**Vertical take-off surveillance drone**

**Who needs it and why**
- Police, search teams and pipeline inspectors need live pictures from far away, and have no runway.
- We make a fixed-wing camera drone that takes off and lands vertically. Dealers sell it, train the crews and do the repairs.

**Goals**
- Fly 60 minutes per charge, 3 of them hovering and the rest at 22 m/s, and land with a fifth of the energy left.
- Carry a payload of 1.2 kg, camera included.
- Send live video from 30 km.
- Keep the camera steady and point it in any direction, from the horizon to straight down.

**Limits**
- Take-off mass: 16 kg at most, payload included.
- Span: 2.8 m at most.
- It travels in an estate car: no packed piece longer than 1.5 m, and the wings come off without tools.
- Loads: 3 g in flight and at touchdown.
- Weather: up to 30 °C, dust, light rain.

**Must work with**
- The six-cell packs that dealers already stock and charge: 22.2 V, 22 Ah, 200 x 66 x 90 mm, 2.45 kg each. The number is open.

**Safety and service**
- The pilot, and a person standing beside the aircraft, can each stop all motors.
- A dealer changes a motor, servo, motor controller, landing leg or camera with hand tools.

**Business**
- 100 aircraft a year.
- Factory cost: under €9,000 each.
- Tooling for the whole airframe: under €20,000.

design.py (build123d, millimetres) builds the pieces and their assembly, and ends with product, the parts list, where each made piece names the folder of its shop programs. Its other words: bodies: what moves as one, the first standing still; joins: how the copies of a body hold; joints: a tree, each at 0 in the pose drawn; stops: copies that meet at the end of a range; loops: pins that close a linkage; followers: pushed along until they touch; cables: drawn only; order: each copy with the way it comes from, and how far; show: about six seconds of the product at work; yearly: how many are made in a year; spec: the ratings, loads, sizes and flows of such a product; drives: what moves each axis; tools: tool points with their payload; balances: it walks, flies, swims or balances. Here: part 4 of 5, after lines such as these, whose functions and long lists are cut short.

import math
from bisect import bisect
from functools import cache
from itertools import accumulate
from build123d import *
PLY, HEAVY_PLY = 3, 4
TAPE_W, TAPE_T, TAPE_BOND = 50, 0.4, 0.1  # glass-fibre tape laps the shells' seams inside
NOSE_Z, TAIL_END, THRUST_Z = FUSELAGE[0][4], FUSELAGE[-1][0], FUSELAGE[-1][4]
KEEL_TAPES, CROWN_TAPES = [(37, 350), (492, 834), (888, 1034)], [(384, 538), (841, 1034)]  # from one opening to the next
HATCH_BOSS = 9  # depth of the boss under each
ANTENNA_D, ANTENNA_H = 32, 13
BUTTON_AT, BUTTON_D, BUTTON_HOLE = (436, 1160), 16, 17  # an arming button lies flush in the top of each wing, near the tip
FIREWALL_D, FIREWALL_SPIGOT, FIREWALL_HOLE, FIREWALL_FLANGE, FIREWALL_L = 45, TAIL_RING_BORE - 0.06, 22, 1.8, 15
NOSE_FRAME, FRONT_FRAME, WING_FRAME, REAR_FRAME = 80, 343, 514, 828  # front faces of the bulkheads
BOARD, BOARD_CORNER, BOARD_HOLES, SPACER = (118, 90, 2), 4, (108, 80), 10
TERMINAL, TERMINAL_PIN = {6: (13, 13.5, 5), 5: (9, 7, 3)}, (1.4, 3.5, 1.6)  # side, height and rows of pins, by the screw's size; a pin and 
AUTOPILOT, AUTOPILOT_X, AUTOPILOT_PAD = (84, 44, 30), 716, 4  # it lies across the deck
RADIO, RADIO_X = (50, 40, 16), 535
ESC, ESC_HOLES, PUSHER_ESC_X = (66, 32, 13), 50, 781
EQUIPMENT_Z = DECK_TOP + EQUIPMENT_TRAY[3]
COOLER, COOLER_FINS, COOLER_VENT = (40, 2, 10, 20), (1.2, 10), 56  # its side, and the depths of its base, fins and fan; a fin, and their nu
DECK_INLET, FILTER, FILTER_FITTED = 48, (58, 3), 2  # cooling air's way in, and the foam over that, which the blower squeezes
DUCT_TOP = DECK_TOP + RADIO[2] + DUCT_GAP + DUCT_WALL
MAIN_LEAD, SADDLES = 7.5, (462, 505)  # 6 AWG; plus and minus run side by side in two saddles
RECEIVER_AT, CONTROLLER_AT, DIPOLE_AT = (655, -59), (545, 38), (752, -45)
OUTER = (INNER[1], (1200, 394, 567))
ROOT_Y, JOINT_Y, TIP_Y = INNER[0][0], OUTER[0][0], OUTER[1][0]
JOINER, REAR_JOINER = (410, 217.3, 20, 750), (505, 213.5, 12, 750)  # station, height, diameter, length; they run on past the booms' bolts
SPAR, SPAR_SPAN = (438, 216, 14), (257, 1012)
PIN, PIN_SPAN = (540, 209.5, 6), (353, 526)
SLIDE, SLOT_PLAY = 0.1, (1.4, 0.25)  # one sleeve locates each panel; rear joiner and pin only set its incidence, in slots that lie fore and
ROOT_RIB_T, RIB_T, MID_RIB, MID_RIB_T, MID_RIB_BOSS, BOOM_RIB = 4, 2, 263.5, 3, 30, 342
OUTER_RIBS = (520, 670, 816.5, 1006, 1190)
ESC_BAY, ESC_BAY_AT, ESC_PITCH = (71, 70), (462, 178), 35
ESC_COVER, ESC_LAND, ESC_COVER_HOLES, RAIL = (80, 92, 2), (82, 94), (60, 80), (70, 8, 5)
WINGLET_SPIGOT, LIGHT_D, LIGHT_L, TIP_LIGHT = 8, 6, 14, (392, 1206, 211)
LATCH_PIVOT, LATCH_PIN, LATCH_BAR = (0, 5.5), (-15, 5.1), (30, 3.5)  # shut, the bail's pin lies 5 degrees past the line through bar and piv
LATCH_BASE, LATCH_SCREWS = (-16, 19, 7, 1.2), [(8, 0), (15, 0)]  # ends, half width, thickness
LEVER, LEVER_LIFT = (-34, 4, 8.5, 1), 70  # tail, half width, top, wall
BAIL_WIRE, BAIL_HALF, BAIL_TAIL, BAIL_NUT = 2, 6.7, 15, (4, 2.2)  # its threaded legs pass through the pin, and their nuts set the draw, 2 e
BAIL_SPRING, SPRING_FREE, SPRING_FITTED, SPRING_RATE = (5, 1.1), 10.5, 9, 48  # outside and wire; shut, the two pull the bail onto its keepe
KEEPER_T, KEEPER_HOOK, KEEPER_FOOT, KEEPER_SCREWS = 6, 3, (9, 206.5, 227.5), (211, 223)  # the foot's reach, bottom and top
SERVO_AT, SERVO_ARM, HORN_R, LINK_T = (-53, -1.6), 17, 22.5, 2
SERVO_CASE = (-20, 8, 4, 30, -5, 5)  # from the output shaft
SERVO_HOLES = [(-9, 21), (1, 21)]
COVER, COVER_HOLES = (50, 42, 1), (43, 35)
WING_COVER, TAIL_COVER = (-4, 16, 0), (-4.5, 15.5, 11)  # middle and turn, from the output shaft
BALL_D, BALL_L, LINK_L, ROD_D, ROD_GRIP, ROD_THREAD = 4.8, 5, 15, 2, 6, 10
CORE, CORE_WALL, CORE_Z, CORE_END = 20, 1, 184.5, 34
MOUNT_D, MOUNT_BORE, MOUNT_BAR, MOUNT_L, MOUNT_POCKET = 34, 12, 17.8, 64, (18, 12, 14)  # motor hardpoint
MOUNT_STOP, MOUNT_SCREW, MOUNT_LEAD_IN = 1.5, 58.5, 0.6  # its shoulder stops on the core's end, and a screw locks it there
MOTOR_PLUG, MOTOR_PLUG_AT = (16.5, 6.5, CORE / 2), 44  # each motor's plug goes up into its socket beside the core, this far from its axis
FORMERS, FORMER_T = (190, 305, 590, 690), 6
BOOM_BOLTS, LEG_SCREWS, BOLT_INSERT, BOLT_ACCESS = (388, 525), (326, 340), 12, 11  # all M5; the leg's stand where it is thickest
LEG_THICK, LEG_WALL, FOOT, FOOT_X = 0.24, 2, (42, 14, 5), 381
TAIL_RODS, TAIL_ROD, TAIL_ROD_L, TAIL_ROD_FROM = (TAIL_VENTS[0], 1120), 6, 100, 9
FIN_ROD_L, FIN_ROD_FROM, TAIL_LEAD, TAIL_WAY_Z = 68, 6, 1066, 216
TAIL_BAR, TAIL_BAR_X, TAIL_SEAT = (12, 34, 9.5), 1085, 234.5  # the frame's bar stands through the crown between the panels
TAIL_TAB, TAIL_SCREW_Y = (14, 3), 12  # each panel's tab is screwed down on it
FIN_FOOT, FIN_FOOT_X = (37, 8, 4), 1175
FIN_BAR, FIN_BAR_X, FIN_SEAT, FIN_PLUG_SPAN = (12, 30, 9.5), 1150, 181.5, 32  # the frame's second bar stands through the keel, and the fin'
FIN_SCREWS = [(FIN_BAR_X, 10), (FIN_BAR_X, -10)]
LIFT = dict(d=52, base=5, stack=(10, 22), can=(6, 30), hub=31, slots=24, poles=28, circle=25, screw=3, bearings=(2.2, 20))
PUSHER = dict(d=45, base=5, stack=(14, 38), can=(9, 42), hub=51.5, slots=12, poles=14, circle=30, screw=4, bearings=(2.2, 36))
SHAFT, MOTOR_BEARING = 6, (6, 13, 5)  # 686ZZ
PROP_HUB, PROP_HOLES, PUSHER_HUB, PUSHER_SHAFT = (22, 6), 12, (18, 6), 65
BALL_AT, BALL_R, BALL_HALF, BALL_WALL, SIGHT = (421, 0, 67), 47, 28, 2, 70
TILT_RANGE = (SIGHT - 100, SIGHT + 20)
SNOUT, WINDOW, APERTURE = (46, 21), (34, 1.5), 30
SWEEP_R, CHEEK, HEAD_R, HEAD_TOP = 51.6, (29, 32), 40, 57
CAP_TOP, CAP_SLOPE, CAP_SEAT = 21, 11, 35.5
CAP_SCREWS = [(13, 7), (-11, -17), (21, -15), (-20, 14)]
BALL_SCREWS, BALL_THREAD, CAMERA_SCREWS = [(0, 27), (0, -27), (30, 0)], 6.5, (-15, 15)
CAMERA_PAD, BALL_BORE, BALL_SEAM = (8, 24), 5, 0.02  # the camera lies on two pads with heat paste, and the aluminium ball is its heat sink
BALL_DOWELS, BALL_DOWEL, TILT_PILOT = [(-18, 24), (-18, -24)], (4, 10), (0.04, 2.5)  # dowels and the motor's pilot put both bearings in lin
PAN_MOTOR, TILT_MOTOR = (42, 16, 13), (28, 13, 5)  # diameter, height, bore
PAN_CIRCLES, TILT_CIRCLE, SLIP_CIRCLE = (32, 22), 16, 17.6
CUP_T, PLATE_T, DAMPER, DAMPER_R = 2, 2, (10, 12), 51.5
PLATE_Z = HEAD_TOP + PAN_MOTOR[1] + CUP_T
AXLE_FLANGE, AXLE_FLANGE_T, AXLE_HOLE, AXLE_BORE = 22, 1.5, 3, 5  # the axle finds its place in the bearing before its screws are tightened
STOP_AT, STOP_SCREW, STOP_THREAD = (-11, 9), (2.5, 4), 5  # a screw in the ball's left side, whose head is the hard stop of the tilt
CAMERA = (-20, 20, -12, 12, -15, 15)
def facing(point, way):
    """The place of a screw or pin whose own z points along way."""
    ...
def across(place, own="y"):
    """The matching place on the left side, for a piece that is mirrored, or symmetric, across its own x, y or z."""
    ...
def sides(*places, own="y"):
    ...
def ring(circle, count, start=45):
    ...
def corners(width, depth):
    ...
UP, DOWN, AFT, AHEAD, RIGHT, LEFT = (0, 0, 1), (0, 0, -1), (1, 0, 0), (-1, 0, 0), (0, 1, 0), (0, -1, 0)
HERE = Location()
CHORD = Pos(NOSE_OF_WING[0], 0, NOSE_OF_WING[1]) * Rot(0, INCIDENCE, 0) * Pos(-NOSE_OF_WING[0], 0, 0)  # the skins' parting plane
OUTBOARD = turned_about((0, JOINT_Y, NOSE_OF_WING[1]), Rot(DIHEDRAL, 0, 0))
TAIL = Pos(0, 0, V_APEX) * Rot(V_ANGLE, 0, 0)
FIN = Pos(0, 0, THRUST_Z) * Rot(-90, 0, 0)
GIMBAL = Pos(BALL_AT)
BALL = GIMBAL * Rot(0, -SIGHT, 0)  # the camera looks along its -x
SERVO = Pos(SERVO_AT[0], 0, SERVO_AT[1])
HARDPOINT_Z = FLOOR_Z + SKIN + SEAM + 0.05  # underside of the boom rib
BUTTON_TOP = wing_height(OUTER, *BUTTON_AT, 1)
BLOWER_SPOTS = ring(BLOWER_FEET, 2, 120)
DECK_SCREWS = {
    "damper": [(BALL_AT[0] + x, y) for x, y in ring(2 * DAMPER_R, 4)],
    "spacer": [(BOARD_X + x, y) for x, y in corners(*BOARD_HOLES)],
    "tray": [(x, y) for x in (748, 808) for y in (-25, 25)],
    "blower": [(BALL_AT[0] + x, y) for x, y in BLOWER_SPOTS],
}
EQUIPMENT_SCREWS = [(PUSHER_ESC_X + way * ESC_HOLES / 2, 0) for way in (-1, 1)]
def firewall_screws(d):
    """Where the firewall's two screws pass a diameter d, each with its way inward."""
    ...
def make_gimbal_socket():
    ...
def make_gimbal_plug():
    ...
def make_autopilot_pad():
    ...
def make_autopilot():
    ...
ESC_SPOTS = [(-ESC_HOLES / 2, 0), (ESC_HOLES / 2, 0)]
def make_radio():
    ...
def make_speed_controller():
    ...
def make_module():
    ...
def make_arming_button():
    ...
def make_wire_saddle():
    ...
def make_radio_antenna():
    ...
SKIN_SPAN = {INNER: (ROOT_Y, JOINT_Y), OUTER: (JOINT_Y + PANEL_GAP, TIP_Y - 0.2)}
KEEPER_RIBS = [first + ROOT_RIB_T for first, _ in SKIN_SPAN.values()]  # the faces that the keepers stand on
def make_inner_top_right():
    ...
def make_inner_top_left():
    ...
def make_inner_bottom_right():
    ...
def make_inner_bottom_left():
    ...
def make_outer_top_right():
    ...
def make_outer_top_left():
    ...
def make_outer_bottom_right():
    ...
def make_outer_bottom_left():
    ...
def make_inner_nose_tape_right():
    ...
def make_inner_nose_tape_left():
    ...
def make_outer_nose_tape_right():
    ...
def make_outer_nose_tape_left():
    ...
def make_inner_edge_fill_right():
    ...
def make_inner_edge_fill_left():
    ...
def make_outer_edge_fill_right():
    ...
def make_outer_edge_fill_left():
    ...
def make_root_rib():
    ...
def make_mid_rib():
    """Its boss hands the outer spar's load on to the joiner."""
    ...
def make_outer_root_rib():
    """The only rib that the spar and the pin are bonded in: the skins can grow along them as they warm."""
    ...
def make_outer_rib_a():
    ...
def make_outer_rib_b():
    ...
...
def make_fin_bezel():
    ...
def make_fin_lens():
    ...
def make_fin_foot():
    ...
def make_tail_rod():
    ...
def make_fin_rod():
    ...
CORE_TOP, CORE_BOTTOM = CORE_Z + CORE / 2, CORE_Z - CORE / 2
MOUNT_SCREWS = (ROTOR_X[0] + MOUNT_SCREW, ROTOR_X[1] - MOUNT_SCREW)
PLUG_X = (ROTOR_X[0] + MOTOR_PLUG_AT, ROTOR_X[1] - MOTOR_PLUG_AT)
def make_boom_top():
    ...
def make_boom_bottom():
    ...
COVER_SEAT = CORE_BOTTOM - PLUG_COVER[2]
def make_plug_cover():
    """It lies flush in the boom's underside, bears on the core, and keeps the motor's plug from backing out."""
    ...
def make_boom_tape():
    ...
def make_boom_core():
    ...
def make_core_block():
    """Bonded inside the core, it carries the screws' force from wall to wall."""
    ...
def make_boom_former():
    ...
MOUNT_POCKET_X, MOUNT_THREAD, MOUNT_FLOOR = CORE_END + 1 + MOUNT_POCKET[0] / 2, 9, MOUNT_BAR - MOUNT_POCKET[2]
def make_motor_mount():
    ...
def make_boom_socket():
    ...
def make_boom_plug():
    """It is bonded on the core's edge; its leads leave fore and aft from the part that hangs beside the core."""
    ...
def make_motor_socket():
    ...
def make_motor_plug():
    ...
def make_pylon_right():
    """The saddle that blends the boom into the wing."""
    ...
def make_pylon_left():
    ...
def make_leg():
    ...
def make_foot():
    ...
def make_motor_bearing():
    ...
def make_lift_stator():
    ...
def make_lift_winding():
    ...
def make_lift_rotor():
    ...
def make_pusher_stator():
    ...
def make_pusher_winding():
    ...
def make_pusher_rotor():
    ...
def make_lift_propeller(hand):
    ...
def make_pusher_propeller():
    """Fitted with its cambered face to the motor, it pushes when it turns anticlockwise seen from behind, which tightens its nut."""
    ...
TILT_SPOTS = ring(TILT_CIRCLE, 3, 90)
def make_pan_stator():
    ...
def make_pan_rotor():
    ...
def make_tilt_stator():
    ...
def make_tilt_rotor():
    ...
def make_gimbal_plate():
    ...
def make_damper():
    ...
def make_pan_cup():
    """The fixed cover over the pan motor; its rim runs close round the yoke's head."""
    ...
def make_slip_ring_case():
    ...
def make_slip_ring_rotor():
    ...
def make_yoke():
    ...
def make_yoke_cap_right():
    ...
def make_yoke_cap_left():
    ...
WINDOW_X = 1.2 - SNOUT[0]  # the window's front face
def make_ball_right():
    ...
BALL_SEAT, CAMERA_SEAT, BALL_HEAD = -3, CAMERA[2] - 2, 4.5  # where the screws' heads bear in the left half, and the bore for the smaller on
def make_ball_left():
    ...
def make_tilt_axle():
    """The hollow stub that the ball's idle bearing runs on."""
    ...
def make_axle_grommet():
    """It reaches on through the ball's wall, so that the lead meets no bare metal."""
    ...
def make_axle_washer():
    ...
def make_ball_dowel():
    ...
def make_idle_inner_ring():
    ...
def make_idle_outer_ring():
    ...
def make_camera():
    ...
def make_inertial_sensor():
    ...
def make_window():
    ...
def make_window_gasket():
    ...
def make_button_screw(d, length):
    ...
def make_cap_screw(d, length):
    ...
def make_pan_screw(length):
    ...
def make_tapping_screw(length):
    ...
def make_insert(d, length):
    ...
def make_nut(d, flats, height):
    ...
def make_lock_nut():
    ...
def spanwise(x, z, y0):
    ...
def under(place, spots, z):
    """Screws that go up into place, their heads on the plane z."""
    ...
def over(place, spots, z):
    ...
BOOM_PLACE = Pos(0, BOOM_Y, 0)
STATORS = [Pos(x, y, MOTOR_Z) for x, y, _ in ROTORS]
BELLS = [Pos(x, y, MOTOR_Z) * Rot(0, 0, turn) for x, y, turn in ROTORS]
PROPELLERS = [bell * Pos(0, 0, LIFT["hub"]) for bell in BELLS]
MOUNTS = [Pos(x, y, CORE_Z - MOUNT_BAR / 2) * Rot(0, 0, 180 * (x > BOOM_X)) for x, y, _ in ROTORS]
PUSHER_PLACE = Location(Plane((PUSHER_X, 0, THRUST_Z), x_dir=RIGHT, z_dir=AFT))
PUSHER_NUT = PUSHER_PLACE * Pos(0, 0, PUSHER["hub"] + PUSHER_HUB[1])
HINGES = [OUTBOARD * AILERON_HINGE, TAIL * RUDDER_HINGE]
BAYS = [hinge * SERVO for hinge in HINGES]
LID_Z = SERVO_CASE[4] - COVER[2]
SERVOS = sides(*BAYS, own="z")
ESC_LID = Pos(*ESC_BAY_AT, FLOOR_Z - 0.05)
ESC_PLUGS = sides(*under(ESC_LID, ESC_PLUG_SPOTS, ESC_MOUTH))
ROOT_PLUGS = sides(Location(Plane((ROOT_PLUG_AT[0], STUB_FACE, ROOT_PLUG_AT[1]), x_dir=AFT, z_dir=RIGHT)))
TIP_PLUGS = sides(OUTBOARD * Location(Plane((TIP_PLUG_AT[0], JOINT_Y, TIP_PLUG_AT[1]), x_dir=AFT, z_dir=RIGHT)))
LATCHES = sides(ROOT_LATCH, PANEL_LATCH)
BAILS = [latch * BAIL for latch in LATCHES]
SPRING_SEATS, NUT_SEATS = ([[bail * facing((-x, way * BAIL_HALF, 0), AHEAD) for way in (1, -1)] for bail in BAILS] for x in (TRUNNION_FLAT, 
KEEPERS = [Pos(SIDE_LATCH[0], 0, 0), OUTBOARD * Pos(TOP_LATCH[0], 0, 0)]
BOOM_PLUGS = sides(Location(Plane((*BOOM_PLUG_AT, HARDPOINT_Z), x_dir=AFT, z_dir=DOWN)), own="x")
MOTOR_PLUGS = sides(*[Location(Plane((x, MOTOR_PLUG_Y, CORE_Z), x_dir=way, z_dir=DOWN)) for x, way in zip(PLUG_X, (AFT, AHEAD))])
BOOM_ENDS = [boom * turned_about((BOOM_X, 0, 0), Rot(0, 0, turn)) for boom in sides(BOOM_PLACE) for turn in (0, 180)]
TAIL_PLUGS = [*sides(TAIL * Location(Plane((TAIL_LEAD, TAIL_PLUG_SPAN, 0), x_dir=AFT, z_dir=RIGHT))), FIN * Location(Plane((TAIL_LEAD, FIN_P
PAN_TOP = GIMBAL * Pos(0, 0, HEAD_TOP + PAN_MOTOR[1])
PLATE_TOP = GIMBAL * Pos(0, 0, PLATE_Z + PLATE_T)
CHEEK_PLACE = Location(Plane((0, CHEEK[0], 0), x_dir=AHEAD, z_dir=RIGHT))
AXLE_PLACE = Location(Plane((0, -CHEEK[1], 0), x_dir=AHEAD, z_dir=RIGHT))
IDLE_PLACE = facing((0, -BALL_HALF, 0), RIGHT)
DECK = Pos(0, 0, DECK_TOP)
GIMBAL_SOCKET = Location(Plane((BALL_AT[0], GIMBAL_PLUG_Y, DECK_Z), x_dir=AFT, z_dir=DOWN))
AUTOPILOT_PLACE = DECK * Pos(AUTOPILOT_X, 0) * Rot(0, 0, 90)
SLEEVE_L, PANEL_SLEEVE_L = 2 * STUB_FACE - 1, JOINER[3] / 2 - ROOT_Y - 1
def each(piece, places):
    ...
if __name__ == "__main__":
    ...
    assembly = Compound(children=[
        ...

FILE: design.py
        *each(make_button_screw(3, 8), under(DECK, EQUIPMENT_SCREWS, -COOLER[1])),  # Equipment screw
        *each(make_button_screw(3, 6), over(HERE, DECK_SCREWS["tray"], EQUIPMENT_Z)),  # Tray screw
        *each(make_wire_saddle(), over(HERE, [(x, 0) for x in SADDLES], DUCT_TOP)),  # Wire saddle
        AUTOPILOT_PLACE * make_autopilot_pad(),  # Autopilot pad-1
        AUTOPILOT_PLACE * Pos(0, 0, AUTOPILOT_PAD) * make_autopilot(),  # Autopilot-1
        DECK * Pos(RADIO_X, 0) * make_radio(),  # Video radio-1
        DECK * Pos(*DIPOLE_AT) * make_radio_antenna(),  # Radio antenna-1
        DECK * Pos(*RECEIVER_AT) * make_module(),  # Control receiver-1
        DECK * Pos(*CONTROLLER_AT) * make_module(),  # Gimbal controller-1
        OUTBOARD * make_button_cup_right(),  # Button cup right-1
        across(OUTBOARD) * make_button_cup_left(),  # Button cup left-1
        *each(make_arming_button(), sides(OUTBOARD * Pos(*BUTTON_AT, BUTTON_TOP - ANTENNA_H))),  # Arming button
        Location(Plane((NOSE_FRAME, 0, NOSE_Z), x_dir=RIGHT, z_dir=AHEAD)) * make_module(),  # Airspeed sensor-1
        *each(make_speed_controller(), [*sides(*[ESC_LID * Pos(way * ESC_PITCH / 2, 0) * Rot(0, 0, 90) for way in (-1, 1)]), Pos(PUSHER_ESC_X, 0, EQUIPMENT_Z)]),  # Speed controller
        HERE * make_wing_stub_right(),  # Wing stub right-1
        HERE * make_wing_stub_left(),  # Wing stub left-1
        *each(make_latch_base(), LATCHES[::2]),  # Root latch
        *each(make_latch_lever(), LATCHES[::2]),  # Root latch lever
        *each(make_latch_bail(), BAILS[::2]),  # Root latch bail
        *each(make_latch_pin(), BAILS[::2]),  # Root latch pin
        *each(make_latch_spring(), SPRING_SEATS[0] + SPRING_SEATS[2]),  # Root latch spring
        *each(make_nut(BAIL_WIRE, *BAIL_NUT), NUT_SEATS[0] + NUT_SEATS[2]),  # Root latch nut
        *each(make_latch_base(), LATCHES[1::2]),  # Panel latch
        LATCHES[1] * make_panel_lever_right(),  # Panel latch lever right-1
        LATCHES[3] * make_panel_lever_left(),  # Panel latch lever left-1
        *each(make_latch_bail(), BAILS[1::2]),  # Panel latch bail
        *each(make_latch_pin(), BAILS[1::2]),  # Panel latch pin
        *each(make_latch_spring(), SPRING_SEATS[1] + SPRING_SEATS[3]),  # Panel latch spring
        *each(make_nut(BAIL_WIRE, *BAIL_NUT), NUT_SEATS[1] + NUT_SEATS[3]),  # Panel latch nut
        *each(make_insert(3, 4), [p for latch in LATCHES for p in over(latch, LATCH_SCREWS, 0)]),  # Latch insert
        *each(make_button_screw(3, 5), [p for latch in LATCHES for p in over(latch, LATCH_SCREWS, LATCH_BASE[3])]),  # Latch screw
        *each(make_root_keeper(), sides(KEEPERS[0], own="x")),  # Root keeper
        *each(make_panel_keeper(), sides(KEEPERS[1], own="x")),  # Panel keeper
        *each(make_button_screw(3, 10), sides(*[place * facing((0, rib - ROOT_RIB_T, z), LEFT) for place, rib in zip(KEEPERS, KEEPER_RIBS) for z in KEEPER_SCREWS])),  # Keeper screw
        *each(make_root_socket(), ROOT_PLUGS),  # Root socket
        *each(make_root_plug(), ROOT_PLUGS),  # Root plug
        spanwise(*JOINER[:2], -SLEEVE_L / 2) * make_sleeve(JOINER[2], SLEEVE_L),  # Centre sleeve-1
        spanwise(*REAR_JOINER[:2], -SLEEVE_L / 2) * make_sleeve(REAR_JOINER[2], SLEEVE_L),  # Rear centre sleeve-1
        spanwise(*JOINER[:2], -JOINER[3] / 2) * make_joiner(),  # Joiner-1
        spanwise(*REAR_JOINER[:2], -REAR_JOINER[3] / 2) * make_rear_joiner(),  # Rear joiner-1
        CHORD * make_inner_top_right(),  # Inner top skin right-1
        CHORD * make_inner_top_left(),  # Inner top skin left-1
        CHORD * make_inner_bottom_right(),  # Inner bottom skin right-1
        CHORD * make_inner_bottom_left(),  # Inner bottom skin left-1
        HERE * make_inner_nose_tape_right(),  # Inner nose tape right-1
        HERE * make_inner_nose_tape_left(),  # Inner nose tape left-1
        HERE * make_inner_edge_fill_right(),  # Inner edge fill right-1
        HERE * make_inner_edge_fill_left(),  # Inner edge fill left-1
        *each(make_root_rib(), sides(Pos(0, ROOT_Y + ROOT_RIB_T / 2, 0))),  # Root rib
        *each(make_mid_rib(), sides(Pos(0, MID_RIB, 0))),  # Mid rib
        HERE * make_boom_rib_right(),  # Boom rib right-1
        HERE * make_boom_rib_left(),  # Boom rib left-1
        *each(make_insert(5, BOLT_INSERT), sides(*under(BOOM_PLACE, [(x, 0) for x in BOOM_BOLTS], HARDPOINT_Z))),  # Boom insert
        *each(make_sleeve(JOINER[2], PANEL_SLEEVE_L), sides(spanwise(*JOINER[:2], ROOT_Y + 1))),  # Panel sleeve
        *each(make_sleeve(SPAR[2], JOINT_Y - SPAR_SPAN[0]), sides(OUTBOARD * spanwise(*SPAR[:2], SPAR_SPAN[0] - 0.3))),  # Spar sleeve
        *each(make_controller_frame(), sides(ESC_LID, own="x")),  # Controller frame
        *each(make_controller_socket(), ESC_PLUGS),  # Controller socket
        *each(make_controller_plug(), ESC_PLUGS),  # Controller plug
        *each(make_controller_cover(), sides(ESC_LID)),  # Controller cover
        *each(make_button_screw(3, 6), sides(*under(ESC_LID, corners(ESC_PITCH, ESC_HOLES), -ESC_COVER[2]))),  # Controller screw
        *each(make_tapping_screw(6.5), sides(*under(ESC_LID, corners(*ESC_COVER_HOLES), -ESC_COVER[2]))),  # Controller cover screw
        *each(make_tip_socket(), TIP_PLUGS),  # Panel socket
        *each(make_tip_plug(), TIP_PLUGS),  # Panel plug
        OUTBOARD * CHORD * make_outer_top_right(),  # Outer top skin right-1
        across(OUTBOARD * CHORD) * make_outer_top_left(),  # Outer top skin left-1
        OUTBOARD * CHORD * make_outer_bottom_right(),  # Outer bottom skin right-1
        across(OUTBOARD * CHORD) * make_outer_bottom_left(),  # Outer bottom skin left-1
        OUTBOARD * make_outer_nose_tape_right(),  # Outer nose tape right-1
        across(OUTBOARD) * make_outer_nose_tape_left(),  # Outer nose tape left-1
        OUTBOARD * make_outer_edge_fill_right(),  # Outer edge fill right-1
        across(OUTBOARD) * make_outer_edge_fill_left(),  # Outer edge fill left-1
        *each(make_outer_root_rib(), sides(OUTBOARD * Pos(0, SKIN_SPAN[OUTER][0] + ROOT_RIB_T / 2, 0))),  # Outer root rib
        *each(make_outer_rib_a(), sides(OUTBOARD * Pos(0, OUTER_RIBS[0], 0))),  # Outer rib A
        *each(make_outer_rib_b(), sides(OUTBOARD * Pos(0, OUTER_RIBS[1], 0))),  # Outer rib B
        *each(make_outer_rib_c(), sides(OUTBOARD * Pos(0, OUTER_RIBS[2], 0))),  # Outer rib C
        *each(make_outer_rib_d(), sides(OUTBOARD * Pos(0, OUTER_RIBS[3], 0))),  # Outer rib D
        *each(make_outer_rib_e(), sides(OUTBOARD * Pos(0, OUTER_RIBS[4], 0))),  # Outer rib E
        OUTBOARD * make_foam_core_a_right(),  # Foam core A right-1
        across(OUTBOARD) * make_foam_core_a_left(),  # Foam core A left-1
        OUTBOARD * make_foam_core_b_right(),  # Foam core B right-1
        across(OUTBOARD) * make_foam_core_b_left(),  # Foam core B left-1
        OUTBOARD * make_foam_core_c_right(),  # Foam core C right-1
        across(OUTBOARD) * make_foam_core_c_left(),  # Foam core C left-1
        *each(make_inner_cove_web(), sides(OUTBOARD * Pos(COVE_X + RIB_T / 2, 0, 0), own="x")),  # Inner cove web
        *each(make_outer_cove_web(), sides(OUTBOARD * Pos(COVE_X + RIB_T / 2, 0, 0), own="x")),  # Outer cove web
        *each(make_spar(), sides(OUTBOARD * spanwise(*SPAR[:2], SPAR_SPAN[0]))),  # Spar
        *each(make_panel_pin(), sides(OUTBOARD * spanwise(*PIN[:2], PIN_SPAN[0]))),  # Panel pin
        OUTBOARD * make_winglet_right(),  # Winglet right-1
        across(OUTBOARD) * make_winglet_left(),  # Winglet left-1
        *each(make_light(), sides(OUTBOARD * facing(TIP_LIGHT, AHEAD))),  # Navigation light
        HINGES[0] * make_aileron_right(),  # Aileron right-1
        across(HINGES[0]) * make_aileron_left(),  # Aileron left-1
        *each(make_aileron_wire(), sides(HINGES[0] * spanwise(0, 0, AILERON_WIRE[0]))),  # Aileron hinge wire
        TAIL * make_tail_panel_right(),  # Tail panel right-1
        across(TAIL) * make_tail_panel_left(),  # Tail panel left-1
        HINGES[1] * make_ruddervator_right(),  # Ruddervator right-1
        across(HINGES[1]) * make_ruddervator_left(),  # Ruddervator left-1
        *each(make_ruddervator_wire(), sides(HINGES[1] * spanwise(0, 0, RUDDER_WIRE[0]))),  # Ruddervator hinge wire
        *each(make_tail_rod(), sides(*[TAIL * spanwise(x, 0, TAIL_ROD_FROM) for x in TAIL_RODS])),  # Tail rod
        *each(make_insert(3, 6), sides(Pos(TAIL_BAR_X, TAIL_SCREW_Y, TAIL_SEAT))),  # Tail insert
        *each(make_button_screw(3, 8), sides(Pos(TAIL_BAR_X, TAIL_SCREW_Y, TAIL_SEAT + TAIL_TAB[1]))),  # Tail screw
        *each(make_tail_socket(), TAIL_PLUGS),  # Tail socket
        *each(make_tail_plug(), TAIL_PLUGS),  # Tail plug
        FIN * make_fin(),  # Fin-1
        *each(make_insert(3, 6), under(HERE, FIN_SCREWS, FIN_SEAT)),  # Fin insert
        *each(make_button_screw(3, 8), under(HERE, FIN_SCREWS, FIN_SEAT - TAIL_TAB[1])),  # Fin screw
        *each(make_fin_rod(), [FIN * spanwise(x, 0, FIN_ROD_FROM) for x in TAIL_RODS]),  # Fin rod
        FIN * make_fin_bezel(),  # Fin light bezel-1
        FIN * make_fin_lens(),  # Fin light lens-1
        FIN * FIN_LAMP * make_light(),  # Strobe-1
        Pos(FIN_FOOT_X, 0, 0) * make_fin_foot(),  # Fin foot-1
        *each(make_servo_frame(), sides(BAYS[0] * Pos(*WING_COVER[:2], SERVO_CASE[4]))),  # Servo frame
        *each(make_wing_servo_cover(), sides(BAYS[0] * Pos(0, 0, LID_Z + COVER[2] / 2), own="z")),  # Wing servo cover
        *each(make_tail_servo_cover(), sides(BAYS[1] * Pos(0, 0, LID_Z + COVER[2] / 2), own="z")),  # Tail servo cover
        *each(make_tapping_screw(6.5), sides(*under(BAYS[0] * cover_place(*WING_COVER), corners(*COVER_HOLES), LID_Z))),  # Wing cover screw
        *each(make_tapping_screw(6.5), sides(*under(BAYS[1] * cover_place(*TAIL_COVER), corners(*COVER_HOLES), LID_Z))),  # Tail cover screw
        *each(make_servo(), SERVOS),  # Servo
        *each(make_servo_plug(), [servo * SERVO_SOCKET for servo in SERVOS]),  # Servo plug
        *each(make_servo_arm(), sides(*BAYS, own="x")),  # Servo arm
        *each(make_pan_screw(5), sides(*[p for bay in BAYS for p in under(bay, SERVO_HOLES, LID_Z)])),  # Servo screw
        *each(make_horn(), sides(*HINGES)),  # Horn
        *each(make_pushrod(), sides(*[hinge * facing((ARM_BALL + HORN_BALL - ROD_WAY * ROD_L) / 2, ROD_WAY) for hinge in HINGES])),  # Pushrod
        *each(make_link_socket(), sides(*[hinge * Location(Plane(at, x_dir=way, z_dir=RIGHT)) for hinge in HINGES for at, way in ((ARM_BALL, ROD_WAY), (HORN_BALL, -ROD_WAY))])),  # Link socket
        *each(make_nut(ROD_D, 4, 1.6), sides(*[hinge * facing(at + way * LINK_L, way) for hinge in HINGES for at, way in ((ARM_BALL, ROD_WAY), (HORN_BALL, -ROD_WAY))])),  # Link nut
        *each(make_link_ball(), sides(*[hinge * facing(at, RIGHT) for hinge in HINGES for at in (ARM_BALL, HORN_BALL)])),  # Link ball
        *each(make_cap_screw(2, 10), sides(*[hinge * facing(at + Vector(0, BALL_L / 2, 0), RIGHT) for hinge in HINGES for at in (ARM_BALL, HORN_BALL)])),  # Link screw
        *each(make_nut(ROD_D, 4, 1.6), sides(*[hinge * facing((at.X, -LINK_T / 2, at.Z), LEFT) for hinge in HINGES for at in (ARM_BALL, HORN_BALL)])),  # Link lock nut
        *each(make_boom_top(), sides(BOOM_PLACE)),  # Boom top
        *each(make_boom_bottom(), sides(BOOM_PLACE)),  # Boom bottom
        *each(make_boom_tape(), BOOM_ENDS),  # Boom tape
        *each(make_boom_core(), sides(BOOM_PLACE * Pos(0, 0, CORE_Z))),  # Boom core
        *each(make_core_block(), sides(BOOM_PLACE * Pos(0, 0, CORE_Z))),  # Core block
        *each(make_boom_former(), sides(*[BOOM_PLACE * Pos(x, 0, 0) for x in FORMERS], own="x")),  # Boom former
        *each(make_motor_mount(), MOUNTS),  # Motor mount
        *each(make_button_screw(3, 8), sides(*over(BOOM_PLACE, [(x, 0) for x in MOUNT_SCREWS], CORE_TOP))),  # Mount screw
        *each(make_boom_socket(), BOOM_PLUGS),  # Boom socket
        *each(make_boom_plug(), BOOM_PLUGS),  # Boom plug
        *each(make_motor_socket(), MOTOR_PLUGS),  # Motor socket
        *each(make_motor_plug(), MOTOR_PLUGS),  # Motor plug
        *each(make_plug_cover(), BOOM_ENDS),  # Plug cover
        *each(make_button_screw(3, 6), sides(*under(BOOM_PLACE, [(x, 0) for x in PLUG_X], COVER_SEAT))),  # Plug cover screw
        BOOM_PLACE * make_pylon_right(),  # Pylon right-1
        across(BOOM_PLACE) * make_pylon_left(),  # Pylon left-1
        *each(make_button_screw(5, 40), sides(*under(BOOM_PLACE, [(x, 0) for x in BOOM_BOLTS], CORE_BOTTOM))),  # Boom bolt
        *each(make_leg(), sides(BOOM_PLACE)),  # Leg
        *each(make_insert(5, BOLT_INSERT), sides(*over(BOOM_PLACE, [(x, 0) for x in LEG_SCREWS], CORE_BOTTOM))),  # Leg insert
        *each(make_button_screw(5, 30), sides(*over(BOOM_PLACE, [(x, 0) for x in LEG_SCREWS], CORE_TOP))),  # Leg screw
        *each(make_foot(), sides(BOOM_PLACE * Pos(FOOT_X, 0, 0))),  # Foot
        *each(make_lift_stator(), STATORS),  # Lift stator
        *each(make_lift_winding(), STATORS),  # Lift winding
        *each(make_motor_bearing(), [p * Pos(0, 0, z) for p in STATORS for z in LIFT["bearings"]]),  # Lift bearing
        *each(make_lift_rotor(), BELLS),  # Lift rotor
        *each(make_button_screw(3, 10), [p for mount in MOUNTS for p in under(mount, ring(LIFT["circle"], 4), 0)]),  # Lift motor screw
        *each(make_lift_propeller(1), [PROPELLERS[0], PROPELLERS[3]]),  # Propeller CCW
        *each(make_lift_propeller(-1), PROPELLERS[1:3]),  # Propeller CW
        *each(make_button_screw(3, 10), [p for prop in PROPELLERS for p in over(prop, ring(PROP_HOLES, 2, 0), PROP_HUB[1])]),  # Propeller screw
        PUSHER_PLACE * make_pusher_stator(),  # Pusher stator-1
        PUSHER_PLACE * make_pusher_winding(),  # Pusher winding-1
        *each(make_motor_bearing(), [PUSHER_PLACE * Pos(0, 0, z) for z in PUSHER["bearings"]]),  # Pusher bearing
        PUSHER_PLACE * make_pusher_rotor(),  # Pusher rotor-1
        *each(make_cap_screw(4, 20), under(PUSHER_PLACE, ring(PUSHER["circle"], 4), -FIREWALL_L)),  # Pusher screw
        PUSHER_NUT * Rot(180, 0, 0) * make_pusher_propeller(),  # Pusher propeller-1
        PUSHER_NUT * make_lock_nut(),  # Pusher nut-1
        *each(make_damper(), over(PLATE_TOP, ring(2 * DAMPER_R, 4), 0)),  # Gimbal damper
        *each(make_button_screw(3, 6), over(DECK, DECK_SCREWS["damper"], 0) + under(PLATE_TOP, ring(2 * DAMPER_R, 4), -PLATE_T)),  # Damper screw
        GIMBAL_SOCKET * make_gimbal_socket(),  # Gimbal socket-1
        GIMBAL_SOCKET * make_gimbal_plug(),  # Gimbal plug-1
        GIMBAL * Pos(0, 0, PLATE_Z) * make_gimbal_plate(),  # Gimbal plate-1
        GIMBAL * make_pan_cup(),  # Pan cup-1
        PAN_TOP * make_pan_stator(),  # Pan stator-1
        PAN_TOP * make_pan_rotor(),  # Pan rotor-1
        *each(make_button_screw(3, 8), over(PLATE_TOP, ring(PAN_CIRCLES[0], 4), 0) + under(GIMBAL, ring(PAN_CIRCLES[1], 4), HEAD_TOP - 4)),  # Pan screw
        PLATE_TOP * make_slip_ring_case(),  # Slip ring case-1
        PLATE_TOP * make_slip_ring_rotor(),  # Slip ring rotor-1
        *each(make_pan_screw(5), over(PLATE_TOP, ring(SLIP_CIRCLE, 3, 0), 2.5)),  # Slip ring screw
        GIMBAL * make_yoke(),  # Yoke-1
        GIMBAL * make_yoke_cap_right(),  # Yoke cap right-1
        GIMBAL * make_yoke_cap_left(),  # Yoke cap left-1

        *each(make_tapping_screw(6.5), [GIMBAL * p for p in sides(*[spanwise(x, z, CAP_SEAT + 1.2) for x, z in CAP_SCREWS])]),  # Cap screw
        GIMBAL * CHEEK_PLACE * make_tilt_stator(),  # Tilt stator-1
        BALL * CHEEK_PLACE * make_tilt_rotor(),  # Tilt rotor-1
        *each(make_button_screw(2.5, 6), over(GIMBAL * CHEEK_PLACE, TILT_SPOTS, CHEEK[1] - CHEEK[0]) + under(BALL * CHEEK_PLACE, TILT_SPOTS, -TILT_MOTOR[1] - BALL_WALL)),  # Tilt screw
        GIMBAL * AXLE_PLACE * make_tilt_axle(),  # Tilt axle-1
        GIMBAL * AXLE_PLACE * Pos(0, 0, -AXLE_FLANGE_T) * make_axle_grommet(),  # Axle grommet-1
        *each(make_insert(2, 3), under(GIMBAL * AXLE_PLACE, TILT_SPOTS, 0)),  # Axle insert
        *each(make_axle_washer(), under(GIMBAL * AXLE_PLACE, TILT_SPOTS, -AXLE_FLANGE_T)),  # Axle washer
        *each(make_pan_screw(5), under(GIMBAL * AXLE_PLACE, TILT_SPOTS, -AXLE_FLANGE_T - 0.3)),  # Axle screw
        GIMBAL * IDLE_PLACE * make_idle_inner_ring(),  # Idle bearing inner ring-1
        BALL * IDLE_PLACE * make_idle_outer_ring(),  # Idle bearing outer ring-1
        BALL * make_ball_right(),  # Ball right-1
        BALL * make_ball_left(),  # Ball left-1
        *each(make_ball_dowel(), [BALL * spanwise(x, z, -BALL_DOWEL[1] / 2) for x, z in BALL_DOWELS]),  # Ball dowel
        *each(make_pan_screw(8), [BALL * facing((x, BALL_SEAT, z), LEFT) for x, z in BALL_SCREWS]),  # Ball screw
        BALL * facing((STOP_AT[0], -BALL_HALF, STOP_AT[1]), LEFT) * make_cap_screw(*STOP_SCREW),  # Tilt stop screw-1
        BALL * make_camera(),  # Camera-1
        *each(make_button_screw(2.5, 6), [BALL * facing((x, CAMERA_SEAT, 0), LEFT) for x in CAMERA_SCREWS]),  # Camera screw
        BALL * Location(Plane((CAMERA[1], 0, 0), x_dir=RIGHT, z_dir=AFT)) * make_inertial_sensor(),  # Inertial sensor-1
        BALL * facing((WINDOW_X, 0, 0), AFT) * make_window(),  # Window-1
        BALL * facing((WINDOW_X + WINDOW[1], 0, 0), AFT) * make_window_gasket(),  # Window gasket-1
    ])


# ======== The product
WHITE, BLACK, GRAPHITE, CARBON, STEEL = "#e9e7e6 paint", "#1c1c1e plastic", "#4a4a4c paint", "#202022 plastic", "stainless steel"
HANDS = ("right", "left")


def made(material, finish, *names, **more):
    return {name: {"folder": name.lower().replace(" ", "_"), "material": material, "finish": finish, **more} for name in names}


def handed(*names):
    return [f"{name} {hand}" for name in names for hand in HANDS]


def standard(size, *names, finish=STEEL):
    return {name: {"bought": size, "finish": finish} for name in names}


def unit(name, finish, grams, *threads, material=None):
    return {"bought": name, "finish": finish, "grams": grams, **({"threads": list(threads)} if threads else {}), **({"material": material} if material else {})}


def thread(d, start, way, length, male=False):
    return {"male": male, "d": d, "pitch": {2: 0.4, 2.5: 0.45, 3: 0.5, 4: 0.7, 5: 0.8, 6: 1}[d], "from": list(start), "to": list(Vector(start) + Vector(way) * length)}


def tapped(d, spots, z, way, length):
    return [thread(d, (*p, z), way, length) for p in spots]


def carbon(outside, inside, length):
    name = f"carbon fibre tube {outside} x {inside} x {length:.0f}" if inside else f"carbon fibre rod {outside} x {length:.0f}"
    return unit(name, CARBON, round(math.pi / 4 * (outside**2 - inside**2) * length * 0.00155), material="carbon fibre")


def sleeve(d, length):
    return carbon(d + 2, d + SLIDE, length)


def tape(width, length):
    return unit(f"glass-fibre tape {width} x {length:.0f}, laminated with epoxy", "#c9cfb4 plastic", round(width * length * TAPE_T * 0.0018), material="glass fibre")


def c(name, *numbers):
    """Names of copies: c("Pin") is Pin-1, c("Pin", 2, 3) are Pin-2 and Pin-3."""
    return [f"{name}-{n}" for n in numbers or (1,)]


def batch(name, k, count):
    """The k-th run of count copies, from 0."""
    return c(name, *range(k * count + 1, (k + 1) * count + 1))


def ones(*names):
    return [f"{name}-1" for name in names]


LIFT_MOTOR = "brushless outrunner motor 5212, 260 rpm/V, 44 V 40 A, 24 slots, 28 poles"
PUSHER_MOTOR = "brushless outrunner motor 3824, 240 rpm/V, 44 V 35 A, 12 slots, 14 poles"
PAN_UNIT = "hollow-shaft gimbal motor 3508, 12 V 1.2 A, with bearing pair and magnetic encoder"
TILT_UNIT = "hollow-shaft gimbal motor 2206, 12 V 1 A, with bearing pair and magnetic encoder"
SERVO_UNIT = "thin wing servo 10 mm, 7.4 V 1.5 A, 0.9 N m, coreless motor, steel gears 300:1, with keyed socket and tapped arm"
SLIP_RING, BALL_LINK = "capsule slip ring 12.4 mm, 18 ways, 2 A", "ball link M2, 4.8 mm ball"
DRAW_LATCH = f"adjustable over-centre draw latch 65 mm, its bail on two springs of {SPRING_RATE} N/mm, free length {SPRING_FREE}, fitted {SPRING_FITTED}"
ROOT_LATCH_UNIT, PANEL_LATCH_UNIT = f"{DRAW_LATCH}, with safety catch", f"{DRAW_LATCH}, with safety catch and finger tab"
BAIL_PARTS = ((" bail", 3.2), (" pin", 1.6), (" spring", 0.6), (" nut", 0.2))
FOAM_CORES = [f"Foam core {letter}" for letter in "ABC"]
TAPES = [f"{where} tape" for where in ("Front keel", "Mid keel", "Rear keel", "Mid crown", "Rear crown")]

PIECES = {
    **made("PC", WHITE, *handed("Fuselage", "Inner top skin", "Inner bottom skin", "Outer top skin", "Outer bottom skin"), "Boom top", "Boom bottom"),
    **made("PA12", WHITE, "Front hatch", "Rear hatch", "Gimbal well", "Front antenna cup", "Rear antenna cup", "Fin", "Leg", "Plug cover", *handed("Wing stub", "Winglet", "Aileron", "Tail panel", "Ruddervator", "Pylon")),
    **made("PA12", "#dddddd plastic", "Front coaming", "Rear coaming", "Nose block", "Pack stop", "Tail frame", "Controller frame", "Servo frame", "Mid rib", "Core block", "Boom former", "Air duct", *handed("Boom rib", "Button cup")),
    **made("PA12", GRAPHITE, "Pan cup", "Yoke", "Fin light bezel", *handed("Yoke cap")),
    **made("aluminium 6061-T6", GRAPHITE, "Ball left", threads=[thread(STOP_SCREW[0], (STOP_AT[0], -BALL_HALF, STOP_AT[1]), RIGHT, STOP_THREAD)]),
    **made("aluminium 6061-T6", GRAPHITE, "Ball right", threads=[thread(2, (x, BALL_SEAM, z), RIGHT, BALL_THREAD - BALL_SEAM) for x, z in BALL_SCREWS]),
    **made("resin", "#ffffff plastic", "Fin light lens"),
    **made("plywood", "plywood", "Nose bulkhead", "Front bulkhead", "Wing bulkhead", "Rear bulkhead", "Battery tray", "Deck"),
    **made("PC", "#dddddd plastic", *[f"Outer rib {k}" for k in "ABCDE"], "Inner cove web", "Outer cove web"),  # of the skins' stuff, so that they grow alike
    **made("aluminium 5052-H32", "anodised aluminium", "Wing servo cover", "Equipment tray"),
    **made("aluminium 6063-T6", "anodised aluminium", "Controller cover"),
    **made("aluminium 5052-H32", GRAPHITE, "Tail servo cover"),
    **made("aluminium 5052-H32", "black paint", "Horn", threads=[thread(ROD_D, (0, -LINK_T / 2, -HORN_R), RIGHT, LINK_T)]),
    **made("aluminium 5052-H32", "anodised aluminium", "Gimbal plate", threads=tapped(2, ring(SLIP_CIRCLE, 3, 0), 0, UP, PLATE_T)),
    **made("aluminium 6061-T6", "anodised aluminium", "Nose bush", "Tail ring", "Tilt axle", "Boom core", "Root rib", "Outer root rib"),
    **made("aluminium 6061-T6", "anodised aluminium", "Motor mount", threads=tapped(3, [(MOUNT_SCREW, 0)], MOUNT_BAR, DOWN, MOUNT_THREAD) + tapped(3, [(MOTOR_PLUG_AT, 0)], 0, UP, MOUNT_FLOOR)),
    **made("aluminium 6061-T6", "anodised aluminium", "Root keeper", threads=[thread(3, (0, KEEPER_RIBS[0], z), RIGHT, KEEPER_FOOT[0]) for z in KEEPER_SCREWS]),
    **made("aluminium 6061-T6", "anodised aluminium", "Panel keeper", threads=[thread(3, (0, KEEPER_RIBS[1], z), RIGHT, KEEPER_FOOT[0]) for z in KEEPER_SCREWS]),
    **made("aluminium 6061-T6", "anodised aluminium", "Firewall", threads=[thread(3, at, way, (FIREWALL_SPIGOT - FIREWALL_HOLE) / 2) for at, way in firewall_screws(FIREWALL_SPIGOT)]),
    **made("stainless steel 304", STEEL, "Aileron hinge wire", "Ruddervator hinge wire"),
    **made("stainless steel 304", STEEL, "Pushrod", threads=[thread(ROD_D, (0, 0, z), way, ROD_THREAD, True) for z, way in ((0, UP), (ROD_L, DOWN))]),
    **made("rubber EPDM", "#b8b8b8 rubber", "Foot", "Fin foot"),
    **made("foam", "black foam", "Autopilot pad", "Window gasket", "Air filter"),
    **made("foam", "#b9d3e6 foam", *handed(*FOAM_CORES)),  # rigid extruded polystyrene
    **made("FR4", "green", "Power board"),
    "Lift stator": unit(LIFT_MOTOR, "#3a3a3c paint", 85, *tapped(3, ring(LIFT["circle"], 4), 0, UP, LIFT["base"])),
    "Lift winding": unit(LIFT_MOTOR, "copper", 45),
    "Lift bearing": unit(LIFT_MOTOR, STEEL, 3),
    "Lift rotor": unit(LIFT_MOTOR, GRAPHITE, 74, *tapped(3, ring(PROP_HOLES, 2, 0), LIFT["hub"], DOWN, 5)),
    "Pusher stator": unit(PUSHER_MOTOR, "#3a3a3c paint", 115, *tapped(4, ring(PUSHER["circle"], 4), 0, UP, PUSHER["base"])),
    "Pusher winding": unit(PUSHER_MOTOR, "copper", 55),
    "Pusher bearing": unit(PUSHER_MOTOR, STEEL, 3),
    "Pusher rotor": unit(PUSHER_MOTOR, GRAPHITE, 90, thread(SHAFT, (0, 0, PUSHER_SHAFT), DOWN, 9, True)),
    "Propeller CCW": unit("carbon propeller 16 x 5.4 inch, anticlockwise", CARBON, 26),
    "Propeller CW": unit("carbon propeller 16 x 5.4 inch, clockwise", CARBON, 26),
    "Pusher propeller": unit("carbon pusher propeller 14 x 8 inch", CARBON, 24),
    "Pan stator": unit(PAN_UNIT, BLACK, 38, *tapped(3, ring(PAN_CIRCLES[0], 4), 0, DOWN, 4.5)),
    "Pan rotor": unit(PAN_UNIT, BLACK, 28, *tapped(3, ring(PAN_CIRCLES[1], 4), -PAN_MOTOR[1], UP, 4.1)),
    "Tilt stator": unit(TILT_UNIT, BLACK, 17, *tapped(2.5, TILT_SPOTS, 0, DOWN, 4.5)),
    "Tilt rotor": unit(TILT_UNIT, BLACK, 13, *tapped(2.5, TILT_SPOTS, -TILT_MOTOR[1], UP, 4.1)),
    "Slip ring case": unit(SLIP_RING, BLACK, 7),
    "Slip ring rotor": unit(SLIP_RING, "brass", 3),
    "Servo": unit(SERVO_UNIT, "aluminium", 21, *tapped(2, SERVO_HOLES, SERVO_CASE[4], UP, 10)),
    "Servo arm": unit(SERVO_UNIT, BLACK, 2, thread(ROD_D, (0, -LINK_T / 2, -SERVO_ARM), RIGHT, LINK_T)),
    "Link socket": unit(BALL_LINK, BLACK, 0.5, thread(ROD_D, (LINK_L, 0, 0), AHEAD, ROD_GRIP + 2)),
    "Link ball": unit(BALL_LINK, STEEL, 0.3),
    "Camera": unit("zoom camera module 10x, HD, 12 V 4 W", BLACK, 85, *[thread(2.5, (x, CAMERA[2], 0), RIGHT, 5) for x in CAMERA_SCREWS]),
    "Inertial sensor": unit("inertial sensor board 3.3 V", "green", 1),
    "Window": unit("coated glass window 34 x 1.5", "clear", 3.4, material="glass"),
    "Gimbal damper": unit("rubber bobbin mount 10 x 12, M3 both ends", "black rubber", 2, thread(3, (0, 0, 0), UP, 4.5), thread(3, (0, 0, DAMPER[1]), DOWN, 4.5)),
    "Axle grommet": unit("rubber sleeve grommet 5 x 4", "black rubber", 0.1, material="rubber"),
    "Firewall grommet": unit("rubber sleeve grommet 22 x 20", "black rubber", 1.2, material="rubber"),
    "Battery": unit("lithium polymer battery 6S 22.2 V 22 Ah, with protection board and thermistor", "#2a3550 plastic", 2450),
    "Battery strap": unit("hook-and-loop webbing strap 20 mm with buckle", "black fabric", 12, material="fabric"),
    "Main socket": unit("QS12 panel socket 250 A", BLACK, 30),
    "Main plug": unit("QS12-S anti-spark plug 250 A", BLACK, 30),
    "Main fuse": unit("bolt-down fuse 200 A 58 V in a covered holder", BLACK, 40),
    "Battery terminal": unit("tinned brass board terminal M6, 25 pins, 240 A", "tin", 15, thread(6, (0, 0, 1), UP, TERMINAL[6][1] - 1), material="brass C360"),
    "Branch terminal": unit("tinned brass board terminal M5, 9 pins, 160 A", "tin", 3.8, thread(5, (0, 0, 1), UP, TERMINAL[5][1] - 1), material="brass C360"),
    "Battery lug": unit("sleeved ring lug M6 for 16 mm2", "tin", 7, material="copper"),
    "Branch lug": unit("sleeved ring lug M5 for 4 to 10 mm2", "tin", 4, material="copper"),
    "Root socket": unit("floating blind-mate socket, 2 power poles 100 A and 9 signal pins", BLACK, 10),
    "Root plug": unit("blind-mate plug, 2 power poles 100 A and 9 signal pins", BLACK, 14),
    "Panel socket": unit("floating blind-mate socket 6 pins 5 A", BLACK, 1.5),
    "Panel plug": unit("blind-mate plug 6 pins 5 A", BLACK, 2),
    "Boom socket": unit("floating blind-mate socket 6 poles 45 A", BLACK, 6),
    "Boom plug": unit("right-angle blind-mate plug 6 poles 45 A", BLACK, 12),
    "Controller socket": unit("floating right-angle blind-mate socket, 3 poles 60 A and 2 signal pins", BLACK, 3),
    "Controller plug": unit("board-mount blind-mate plug, 3 poles 60 A and 2 signal pins", BLACK, 2.5),
    "Motor socket": unit("keyed right-angle socket 3 poles 45 A", BLACK, 3),
    "Motor plug": unit("keyed right-angle plug 3 poles 45 A", BLACK, 4),
    "Servo plug": unit("keyed plug 3 pins 3 A", BLACK, 0.4),
    "Gimbal socket": unit("keyed panel socket 26 pins 2 A", BLACK, 2),
    "Gimbal plug": unit("keyed right-angle plug 26 pins 2 A", BLACK, 2),
    "Tail socket": unit("floating blind-mate socket 3 pins 3 A", BLACK, 0.7),
    "Tail plug": unit("blind-mate plug 3 pins 3 A", BLACK, 1),
    "Speed controller": unit("brushless speed controller 44 V 60 A in a finned aluminium case with a cooling base, with active braking", "#303236 paint", 62, *tapped(3, ESC_SPOTS, 0, UP, 6)),
    "Autopilot": unit("autopilot with carrier board, inertial sensors and barometer, 5 V 3 W", "#d8641e plastic", 75),
    "Video radio": unit("digital HD video and data radio 30 km, 12 V 8 W", "aluminium", 70),
    "Blower": unit("radial blower 60 x 15, 12 V 2 W, 2.3 l/s, 120 Pa, with ball bearings and two M3 feet", BLACK, 32, *tapped(3, BLOWER_SPOTS, -FILTER_FITTED, UP, FILTER_FITTED + 6)),
    "Cooler": unit("aluminium heat sink 40 x 40 with fan 12 V 1 W, 1.5 K/W", "#303236 paint", 32),
    "Radio antenna": unit("dipole antenna 2.4 GHz with foot", BLACK, 8),
    "Control receiver": unit("radio control receiver 5 V", BLACK, 8),
    "Gimbal controller": unit("two-axis gimbal controller 12 V 3 A", BLACK, 12),
    "Airspeed sensor": unit("CAN airspeed sensor 5 V", BLACK, 8),
    "Arming button": unit("flush arming button 16 mm with lamp, 5 V", "#c4c4c4 plastic", 6),
    "Satellite antenna": unit("CAN satellite receiver with antenna 5 V", "#c4c4c4 plastic", 24),
    "Heading antenna": unit("CAN satellite receiver with antenna and compass 5 V", "#c4c4c4 plastic", 24),
    "Pitot probe": unit("pitot-static tube 4 x 130", "aluminium", 5),
    "Navigation light": unit("LED navigation light 6 mm, 7.4 V 0.3 W", "#50504a plastic", 1),
    "Strobe": unit("LED strobe 6 mm, 7.4 V 0.5 W", "white plastic", 1),
    "Hatch fastener": unit("wing-head screw M4 x 15 with nylon locking patch", "#8c8c8c paint", 3, thread(4, (0, 0, -HATCH_BOSS - 6), UP, 8, True), material="stainless steel 304"),
    **{f"Root latch{part}": unit(ROOT_LATCH_UNIT, STEEL, grams, material="stainless steel 304") for part, grams in (("", 5), (" lever", 6), *BAIL_PARTS)},
    **{f"Panel latch{part}": unit(PANEL_LATCH_UNIT, "#77776f paint", grams, material="stainless steel 304") for part, grams in (("", 5), (" lever right", 8), (" lever left", 8), *BAIL_PARTS)},
    "Front hatch seal": unit("self-adhesive EPDM foam seal strip, 1.5 thick, 900 long", "black foam", 1.5, material="foam"),
    "Rear hatch seal": unit("self-adhesive EPDM foam seal strip, 1.5 thick, 700 long", "black foam", 1.2, material="foam"),
    **{name: tape(TAPE_W, last - first) for name, (first, last) in zip(TAPES, KEEL_TAPES + CROWN_TAPES)},
    **dict.fromkeys(handed("Inner nose tape"), tape(38, 236)),
    **dict.fromkeys(handed("Outer nose tape"), tape(30, 805)),
    "Boom tape": tape(12, 800),
    **dict.fromkeys(handed("Inner edge fill", "Outer edge fill"), unit("epoxy filled with microballoons", "#e4dfd0 plastic", 6, material="resin")),
    "Board spacer": unit("hexagon spacer M3 x 10", "brass", 1.6, thread(3, (0, 0, 0), UP, SPACER)),
    "Tee nut": unit("pronged tee nut M3", "zinc steel", 0.8, thread(3, (0, 0, -0.8), UP, PLY + 0.6), material="mild steel S235"),
    "Wire saddle": unit("self-adhesive nylon wire saddle on a 5 mm post", "white plastic", 1, material="PA6"),
    "Joiner": carbon(JOINER[2], JOINER[2] - 4, JOINER[3]),
    "Rear joiner": carbon(REAR_JOINER[2], REAR_JOINER[2] - 4, REAR_JOINER[3]),
    "Spar": carbon(SPAR[2], SPAR[2] - 4, SPAR_SPAN[1] - SPAR_SPAN[0]),
    "Panel pin": carbon(PIN[2], 0, PIN_SPAN[1] - PIN_SPAN[0]),
    "Tail rod": carbon(TAIL_ROD, 0, TAIL_ROD_L),
    "Fin rod": carbon(TAIL_ROD, 0, FIN_ROD_L),
    "Centre sleeve": sleeve(JOINER[2], SLEEVE_L),
    "Rear centre sleeve": sleeve(REAR_JOINER[2], SLEEVE_L),
    "Panel sleeve": sleeve(JOINER[2], PANEL_SLEEVE_L),
    "Spar sleeve": sleeve(SPAR[2], JOINT_Y - SPAR_SPAN[0]),
    **standard("BEARING 688", "Idle bearing inner ring", "Idle bearing outer ring"),
    **standard("INSERT M5x12", "Boom insert", "Leg insert", finish="brass"),
    **standard("INSERT M4x8", "Hatch insert", finish="brass"),
    **standard("INSERT M3x6", "Tail insert", "Fin insert", finish="brass"),
    **standard("INSERT M3x4", "Latch insert", "Nose insert", finish="brass"),
    **standard("INSERT M2x3", "Axle insert", finish="brass"),
    **standard("ISO2338 4x10", "Ball dowel"),
    **standard("ISO4026 M3x6", "Nose set screw"),
    **standard("ISO7089 M2", "Axle washer"),
    **standard("ISO7040 M6", "Pusher nut", finish="blackened steel"),
    **standard("ISO10642 M3x8", "Firewall screw"),
    **standard("ISO4032 M2", "Link nut", "Link lock nut"),
    **standard("ISO4762 M2x10", "Link screw"),
    **standard("ISO4762 M2.5x4", "Tilt stop screw"),
    **standard("ISO7045 M2x5", "Servo screw", "Slip ring screw", "Axle screw"),
    **standard("ISO7045 M2x8", "Ball screw"),
    **standard("ISO7380 M2.5x6", "Tilt screw", "Camera screw"),
    **standard("ISO7380 M3x5", "Latch screw"),
    **standard("ISO7380 M3x6", "Board screw", "Controller screw", "Damper screw", "Plug cover screw", "Tray screw"),
    **standard("ISO7380 M3x8", "Deck screw", "Fuse screw", "Pan screw", "Mount screw", "Tail screw", "Fin screw", "Blower screw", "Equipment screw"),
    **standard("ISO7380 M3x10", "Lift motor screw", "Keeper screw"),
    **standard("ISO7380 M3x10", "Propeller screw", finish="blackened steel"),
    **standard("ISO4762 M4x20", "Pusher screw"),
    **standard("ISO7380 M5x6", "Branch terminal screw"),
    **standard("ISO7380 M5x30", "Leg screw"),
    **standard("ISO7380 M5x40", "Boom bolt"),
    **standard("ISO7380 M6x10", "Battery terminal screw"),
    **standard("TAPPING 2.2x6.5", "Controller cover screw", "Wing cover screw"),
    **standard("TAPPING 2.2x6.5", "Tail cover screw", "Cap screw", finish="blackened steel"),
}

# ---- What moves
ROTOR_NAMES = [f"{end} {hand} rotor" for hand in HANDS for end in ("front", "rear")]
PROP_NAMES = ["Propeller CCW-1", "Propeller CW-1", "Propeller CW-2", "Propeller CCW-2"]
FLAP_NAMES = [f"{hand} {kind}" for hand in HANDS for kind in ("aileron", "ruddervator")]
FLAPS = [f"{kind} {hand}-1" for hand in HANDS for kind in ("Aileron", "Ruddervator")]
FLAP_TRAVEL = (20, 25)


def spot(place, point, k=0):
    """A point of a right-hand frame, on the right (0) or the left (1)."""
    x, y, z = (place * Pos(point)).position
    return [x, -y if k else y, z]


def heading(place, way, k=0):
    return [a - b for a, b in zip(spot(place, way, k), spot(place, (0, 0, 0), k))]


def hinge(name, on, at, axis, **more):
    return {"name": name, "type": "hinge", "on": on, "moves": name, "at": list(at), "axis": list(axis), **more}


BODIES, JOINTS, LOOPS, DRIVES = {"airframe": ones("Fuselage right", "Fuselage left")}, [], [], []
for n, (name, place) in enumerate(zip(ROTOR_NAMES, STATORS)):
    BODIES[name] = c("Lift rotor", n + 1) + [PROP_NAMES[n]] + batch("Propeller screw", n, 2)
    JOINTS.append(hinge(name, "airframe", place.position, UP))
    DRIVES.append({"joint": name, "by": c("Lift stator", n + 1) + c("Lift rotor", n + 1), "rated": 0.8, "peak": 1.4, "speed": 54000})
BODIES["pusher"] = ones("Pusher rotor", "Pusher propeller", "Pusher nut")
JOINTS.append(hinge("pusher", "airframe", PUSHER_PLACE.position, AFT))
DRIVES.append({"joint": "pusher", "by": ones("Pusher stator", "Pusher rotor"), "rated": 0.8, "peak": 1.3, "speed": 51000})
for n, name in enumerate(FLAP_NAMES):
    k, place, travel = n // 2, HINGES[n % 2], FLAP_TRAVEL[n % 2]
    axis = heading(place, RIGHT, k)
    BODIES[name] = [FLAPS[n]] + c("Horn", n + 1) + c("Link ball", 2 * n + 2) + c("Link screw", 2 * n + 2) + c("Link lock nut", 2 * n + 2)
    BODIES[f"{name} servo"] = c("Servo arm", n + 1) + c("Link ball", 2 * n + 1) + c("Link screw", 2 * n + 1) + c("Link lock nut", 2 * n + 1)
    BODIES[f"{name} rod"] = c("Pushrod", n + 1) + batch("Link socket", n, 2) + batch("Link nut", n, 2)
    JOINTS.append(hinge(name, "airframe", spot(place, (0, 0, 0), k), axis, range=[-travel, travel]))
    JOINTS.append(hinge(f"{name} servo", "airframe", spot(place * SERVO, (0, 0, 0), k), axis))
    JOINTS.append(hinge(f"{name} rod", f"{name} servo", spot(place, ARM_BALL, k), axis))
    LOOPS.append({"between": [f"{name} rod", name], "at": spot(place, HORN_BALL, k), "axis": axis})
    DRIVES.append({"joint": name, "by": c("Servo", n + 1) + c("Servo arm", n + 1), "rated": 0.39, "peak": 1.15, "speed": 370})
BODIES["pan"] = ones("Pan rotor", "Slip ring rotor", "Yoke", *handed("Yoke cap"), "Tilt stator", "Tilt axle", "Axle grommet", "Idle bearing inner ring") + batch("Axle insert", 0, 3) + batch("Pan screw", 1, 4) + batch("Cap screw", 0, 8) + batch("Tilt screw", 0, 3) + batch("Axle screw", 0, 3) + batch("Axle washer", 0, 3)
BODIES["tilt"] = ones("Tilt rotor", *handed("Ball"), "Idle bearing outer ring", "Camera", "Inertial sensor", "Window", "Window gasket", "Tilt stop screw") + batch("Tilt screw", 1, 3) + batch("Ball screw", 0, 3) + batch("Camera screw", 0, 2) + batch("Ball dowel", 0, 2)
JOINTS += [hinge("pan", "airframe", BALL_AT, UP), hinge("tilt", "pan", BALL_AT, RIGHT, range=list(TILT_RANGE))]
DRIVES += [
    {"joint": "pan", "by": ones("Pan stator", "Pan rotor"), "rated": 0.06, "peak": 0.1, "speed": 200},
    {"joint": "tilt", "by": ones("Tilt stator", "Tilt rotor"), "rated": 0.03, "peak": 0.05, "speed": 200},
]

# Lifting a lever slackens the springs and carries its bail forward, out from under the keeper's hook; then the panel slides off.
LATCH_SETS = [  # base, lever, the bail with its pin, springs and nuts, and keeper, in the order of LATCHES
    (
        f"{kind} latch-{k + 1}", f"Root latch lever-{k + 1}" if kind == "Root" else f"Panel latch lever {hand}-1",
        c(f"{kind} latch bail", k + 1) + c(f"{kind} latch pin", k + 1) + batch(f"{kind} latch spring", k, 2) + batch(f"{kind} latch nut", k, 2), f"{kind} keeper-{k + 1}",
    )
    for k, hand in enumerate(HANDS) for kind in ("Root", "Panel")
]
STOPS, FOLLOWERS = [], []
for name, place, (base, lever, bail, hook) in zip([f"{hand} {kind}" for hand in HANDS for kind in ("root", "panel")], LATCHES, LATCH_SETS):
    pivot, pin = (spot(place, (x, 0, z)) for x, z in (LATCH_PIVOT, LATCH_PIN))
    BODIES[f"{name} latch"], BODIES[f"{name} bail"] = [lever], bail
    JOINTS.append(hinge(f"{name} latch", "airframe", pivot, heading(place, RIGHT), range=[0, LEVER_LIFT], holds_by=[lever, base]))
    JOINTS.append(hinge(f"{name} bail", f"{name} latch", pin, heading(place, RIGHT), range=[-55, 0]))
    STOPS += [{"joint": f"{name} latch", "at": angle, "between": [lever, base]} for angle in (0, LEVER_LIFT)]
    FOLLOWERS.append({"joint": f"{name} bail", "between": [bail[0], hook], "toward": 1})

# ---- Joins
JOINS = []


def join(how, first, second):
    JOINS.extend([a, b, how] for a in first for b in second)


# Glue is toughened epoxy on keyed faces; PC is joined to PC with solvent cement. Every seam of a shell is lapped inside
SHELLS, BULKHEADS = ones(*handed("Fuselage")), ones("Nose bulkhead", "Front bulkhead", "Wing bulkhead", "Rear bulkhead")
join("glue", SHELLS[:1], SHELLS[1:])
join("glue", SHELLS, BULKHEADS + ones(*TAPES, "Front coaming", "Rear coaming", "Gimbal well", "Front antenna cup", "Rear antenna cup", "Nose block", "Tail frame", "Tail ring"))
for bulkhead, pieces in zip(BULKHEADS, (TAPES[:1], [TAPES[0], "Front coaming"], TAPES[1::2], [TAPES[1], "Rear coaming"])):
    join("glue", [bulkhead], ones(*pieces))
join("glue", ones("Deck"), BULKHEADS[1:] + ones("Gimbal well", "Air duct", "Gimbal socket"))
join("glue", ones("Battery tray"), BULKHEADS[:2] + c("Pack stop", 1, 2))
join("glue", ones("Front bulkhead"), c("Main socket", 1, 2))
join("glue", ones("Fin"), c("Fin rod", 1, 2) + c("Tail plug", 3) + ones("Fin light bezel", "Fin foot", "Strobe"))
for pair in (("Nose bush", "Pitot probe"), ("Fin light bezel", "Fin light lens"), ("Ball left", "Idle bearing outer ring")):
    join("glue", ones(pair[0]), ones(pair[1]))
join("glue", ones("Tail frame"), c("Tail socket", 1, 2, 3))
join("solder", ones("Power board"), batch("Battery terminal", 0, 2) + batch("Branch terminal", 0, 6))

join("glue", ones("Deck"), ones("Air filter", "Autopilot pad", "Video radio", "Radio antenna", "Control receiver", "Gimbal controller"))
join("glue", ones("Air duct"), c("Wire saddle", 1, 2))
for pair in (
    ("Autopilot pad", "Autopilot"), ("Nose bulkhead", "Airspeed sensor"), ("Front antenna cup", "Satellite antenna"), ("Rear antenna cup", "Heading antenna"),
    ("Front coaming", "Front hatch seal"), ("Rear coaming", "Rear hatch seal"), ("Yoke", "Slip ring rotor"), ("Camera", "Inertial sensor"), ("Window", "Window gasket"),
):
    join("glue", ones(pair[0]), ones(pair[1]))

join("tie", c("Battery strap", 1, 2), c("Battery", 1, 2) + ones("Battery tray"))  # drawn tight through a buckle and closed by hook and loop
join("press", ones("Tilt axle"), ones("Axle grommet"))
join("press", ones("Ball right"), batch("Ball dowel", 0, 2))
join("press", ones("Firewall"), ones("Firewall grommet"))
join("press", ones("Deck"), batch("Tee nut", 0, 4))  # their prongs bite into the wood and are left out
join("press", ones("Front bulkhead"), c("Tee nut", 5, 6))
for holder, name, count in (("Main socket", "Main", 2), ("Motor socket", "Motor", 4), ("Servo", "Servo", 4), ("Gimbal socket", "Gimbal", 1)):  # sprung contacts hold these plugs, and they pull out by hand
    for n in range(1, count + 1):
        join("press", c(holder, n), c(f"{name} plug", n))
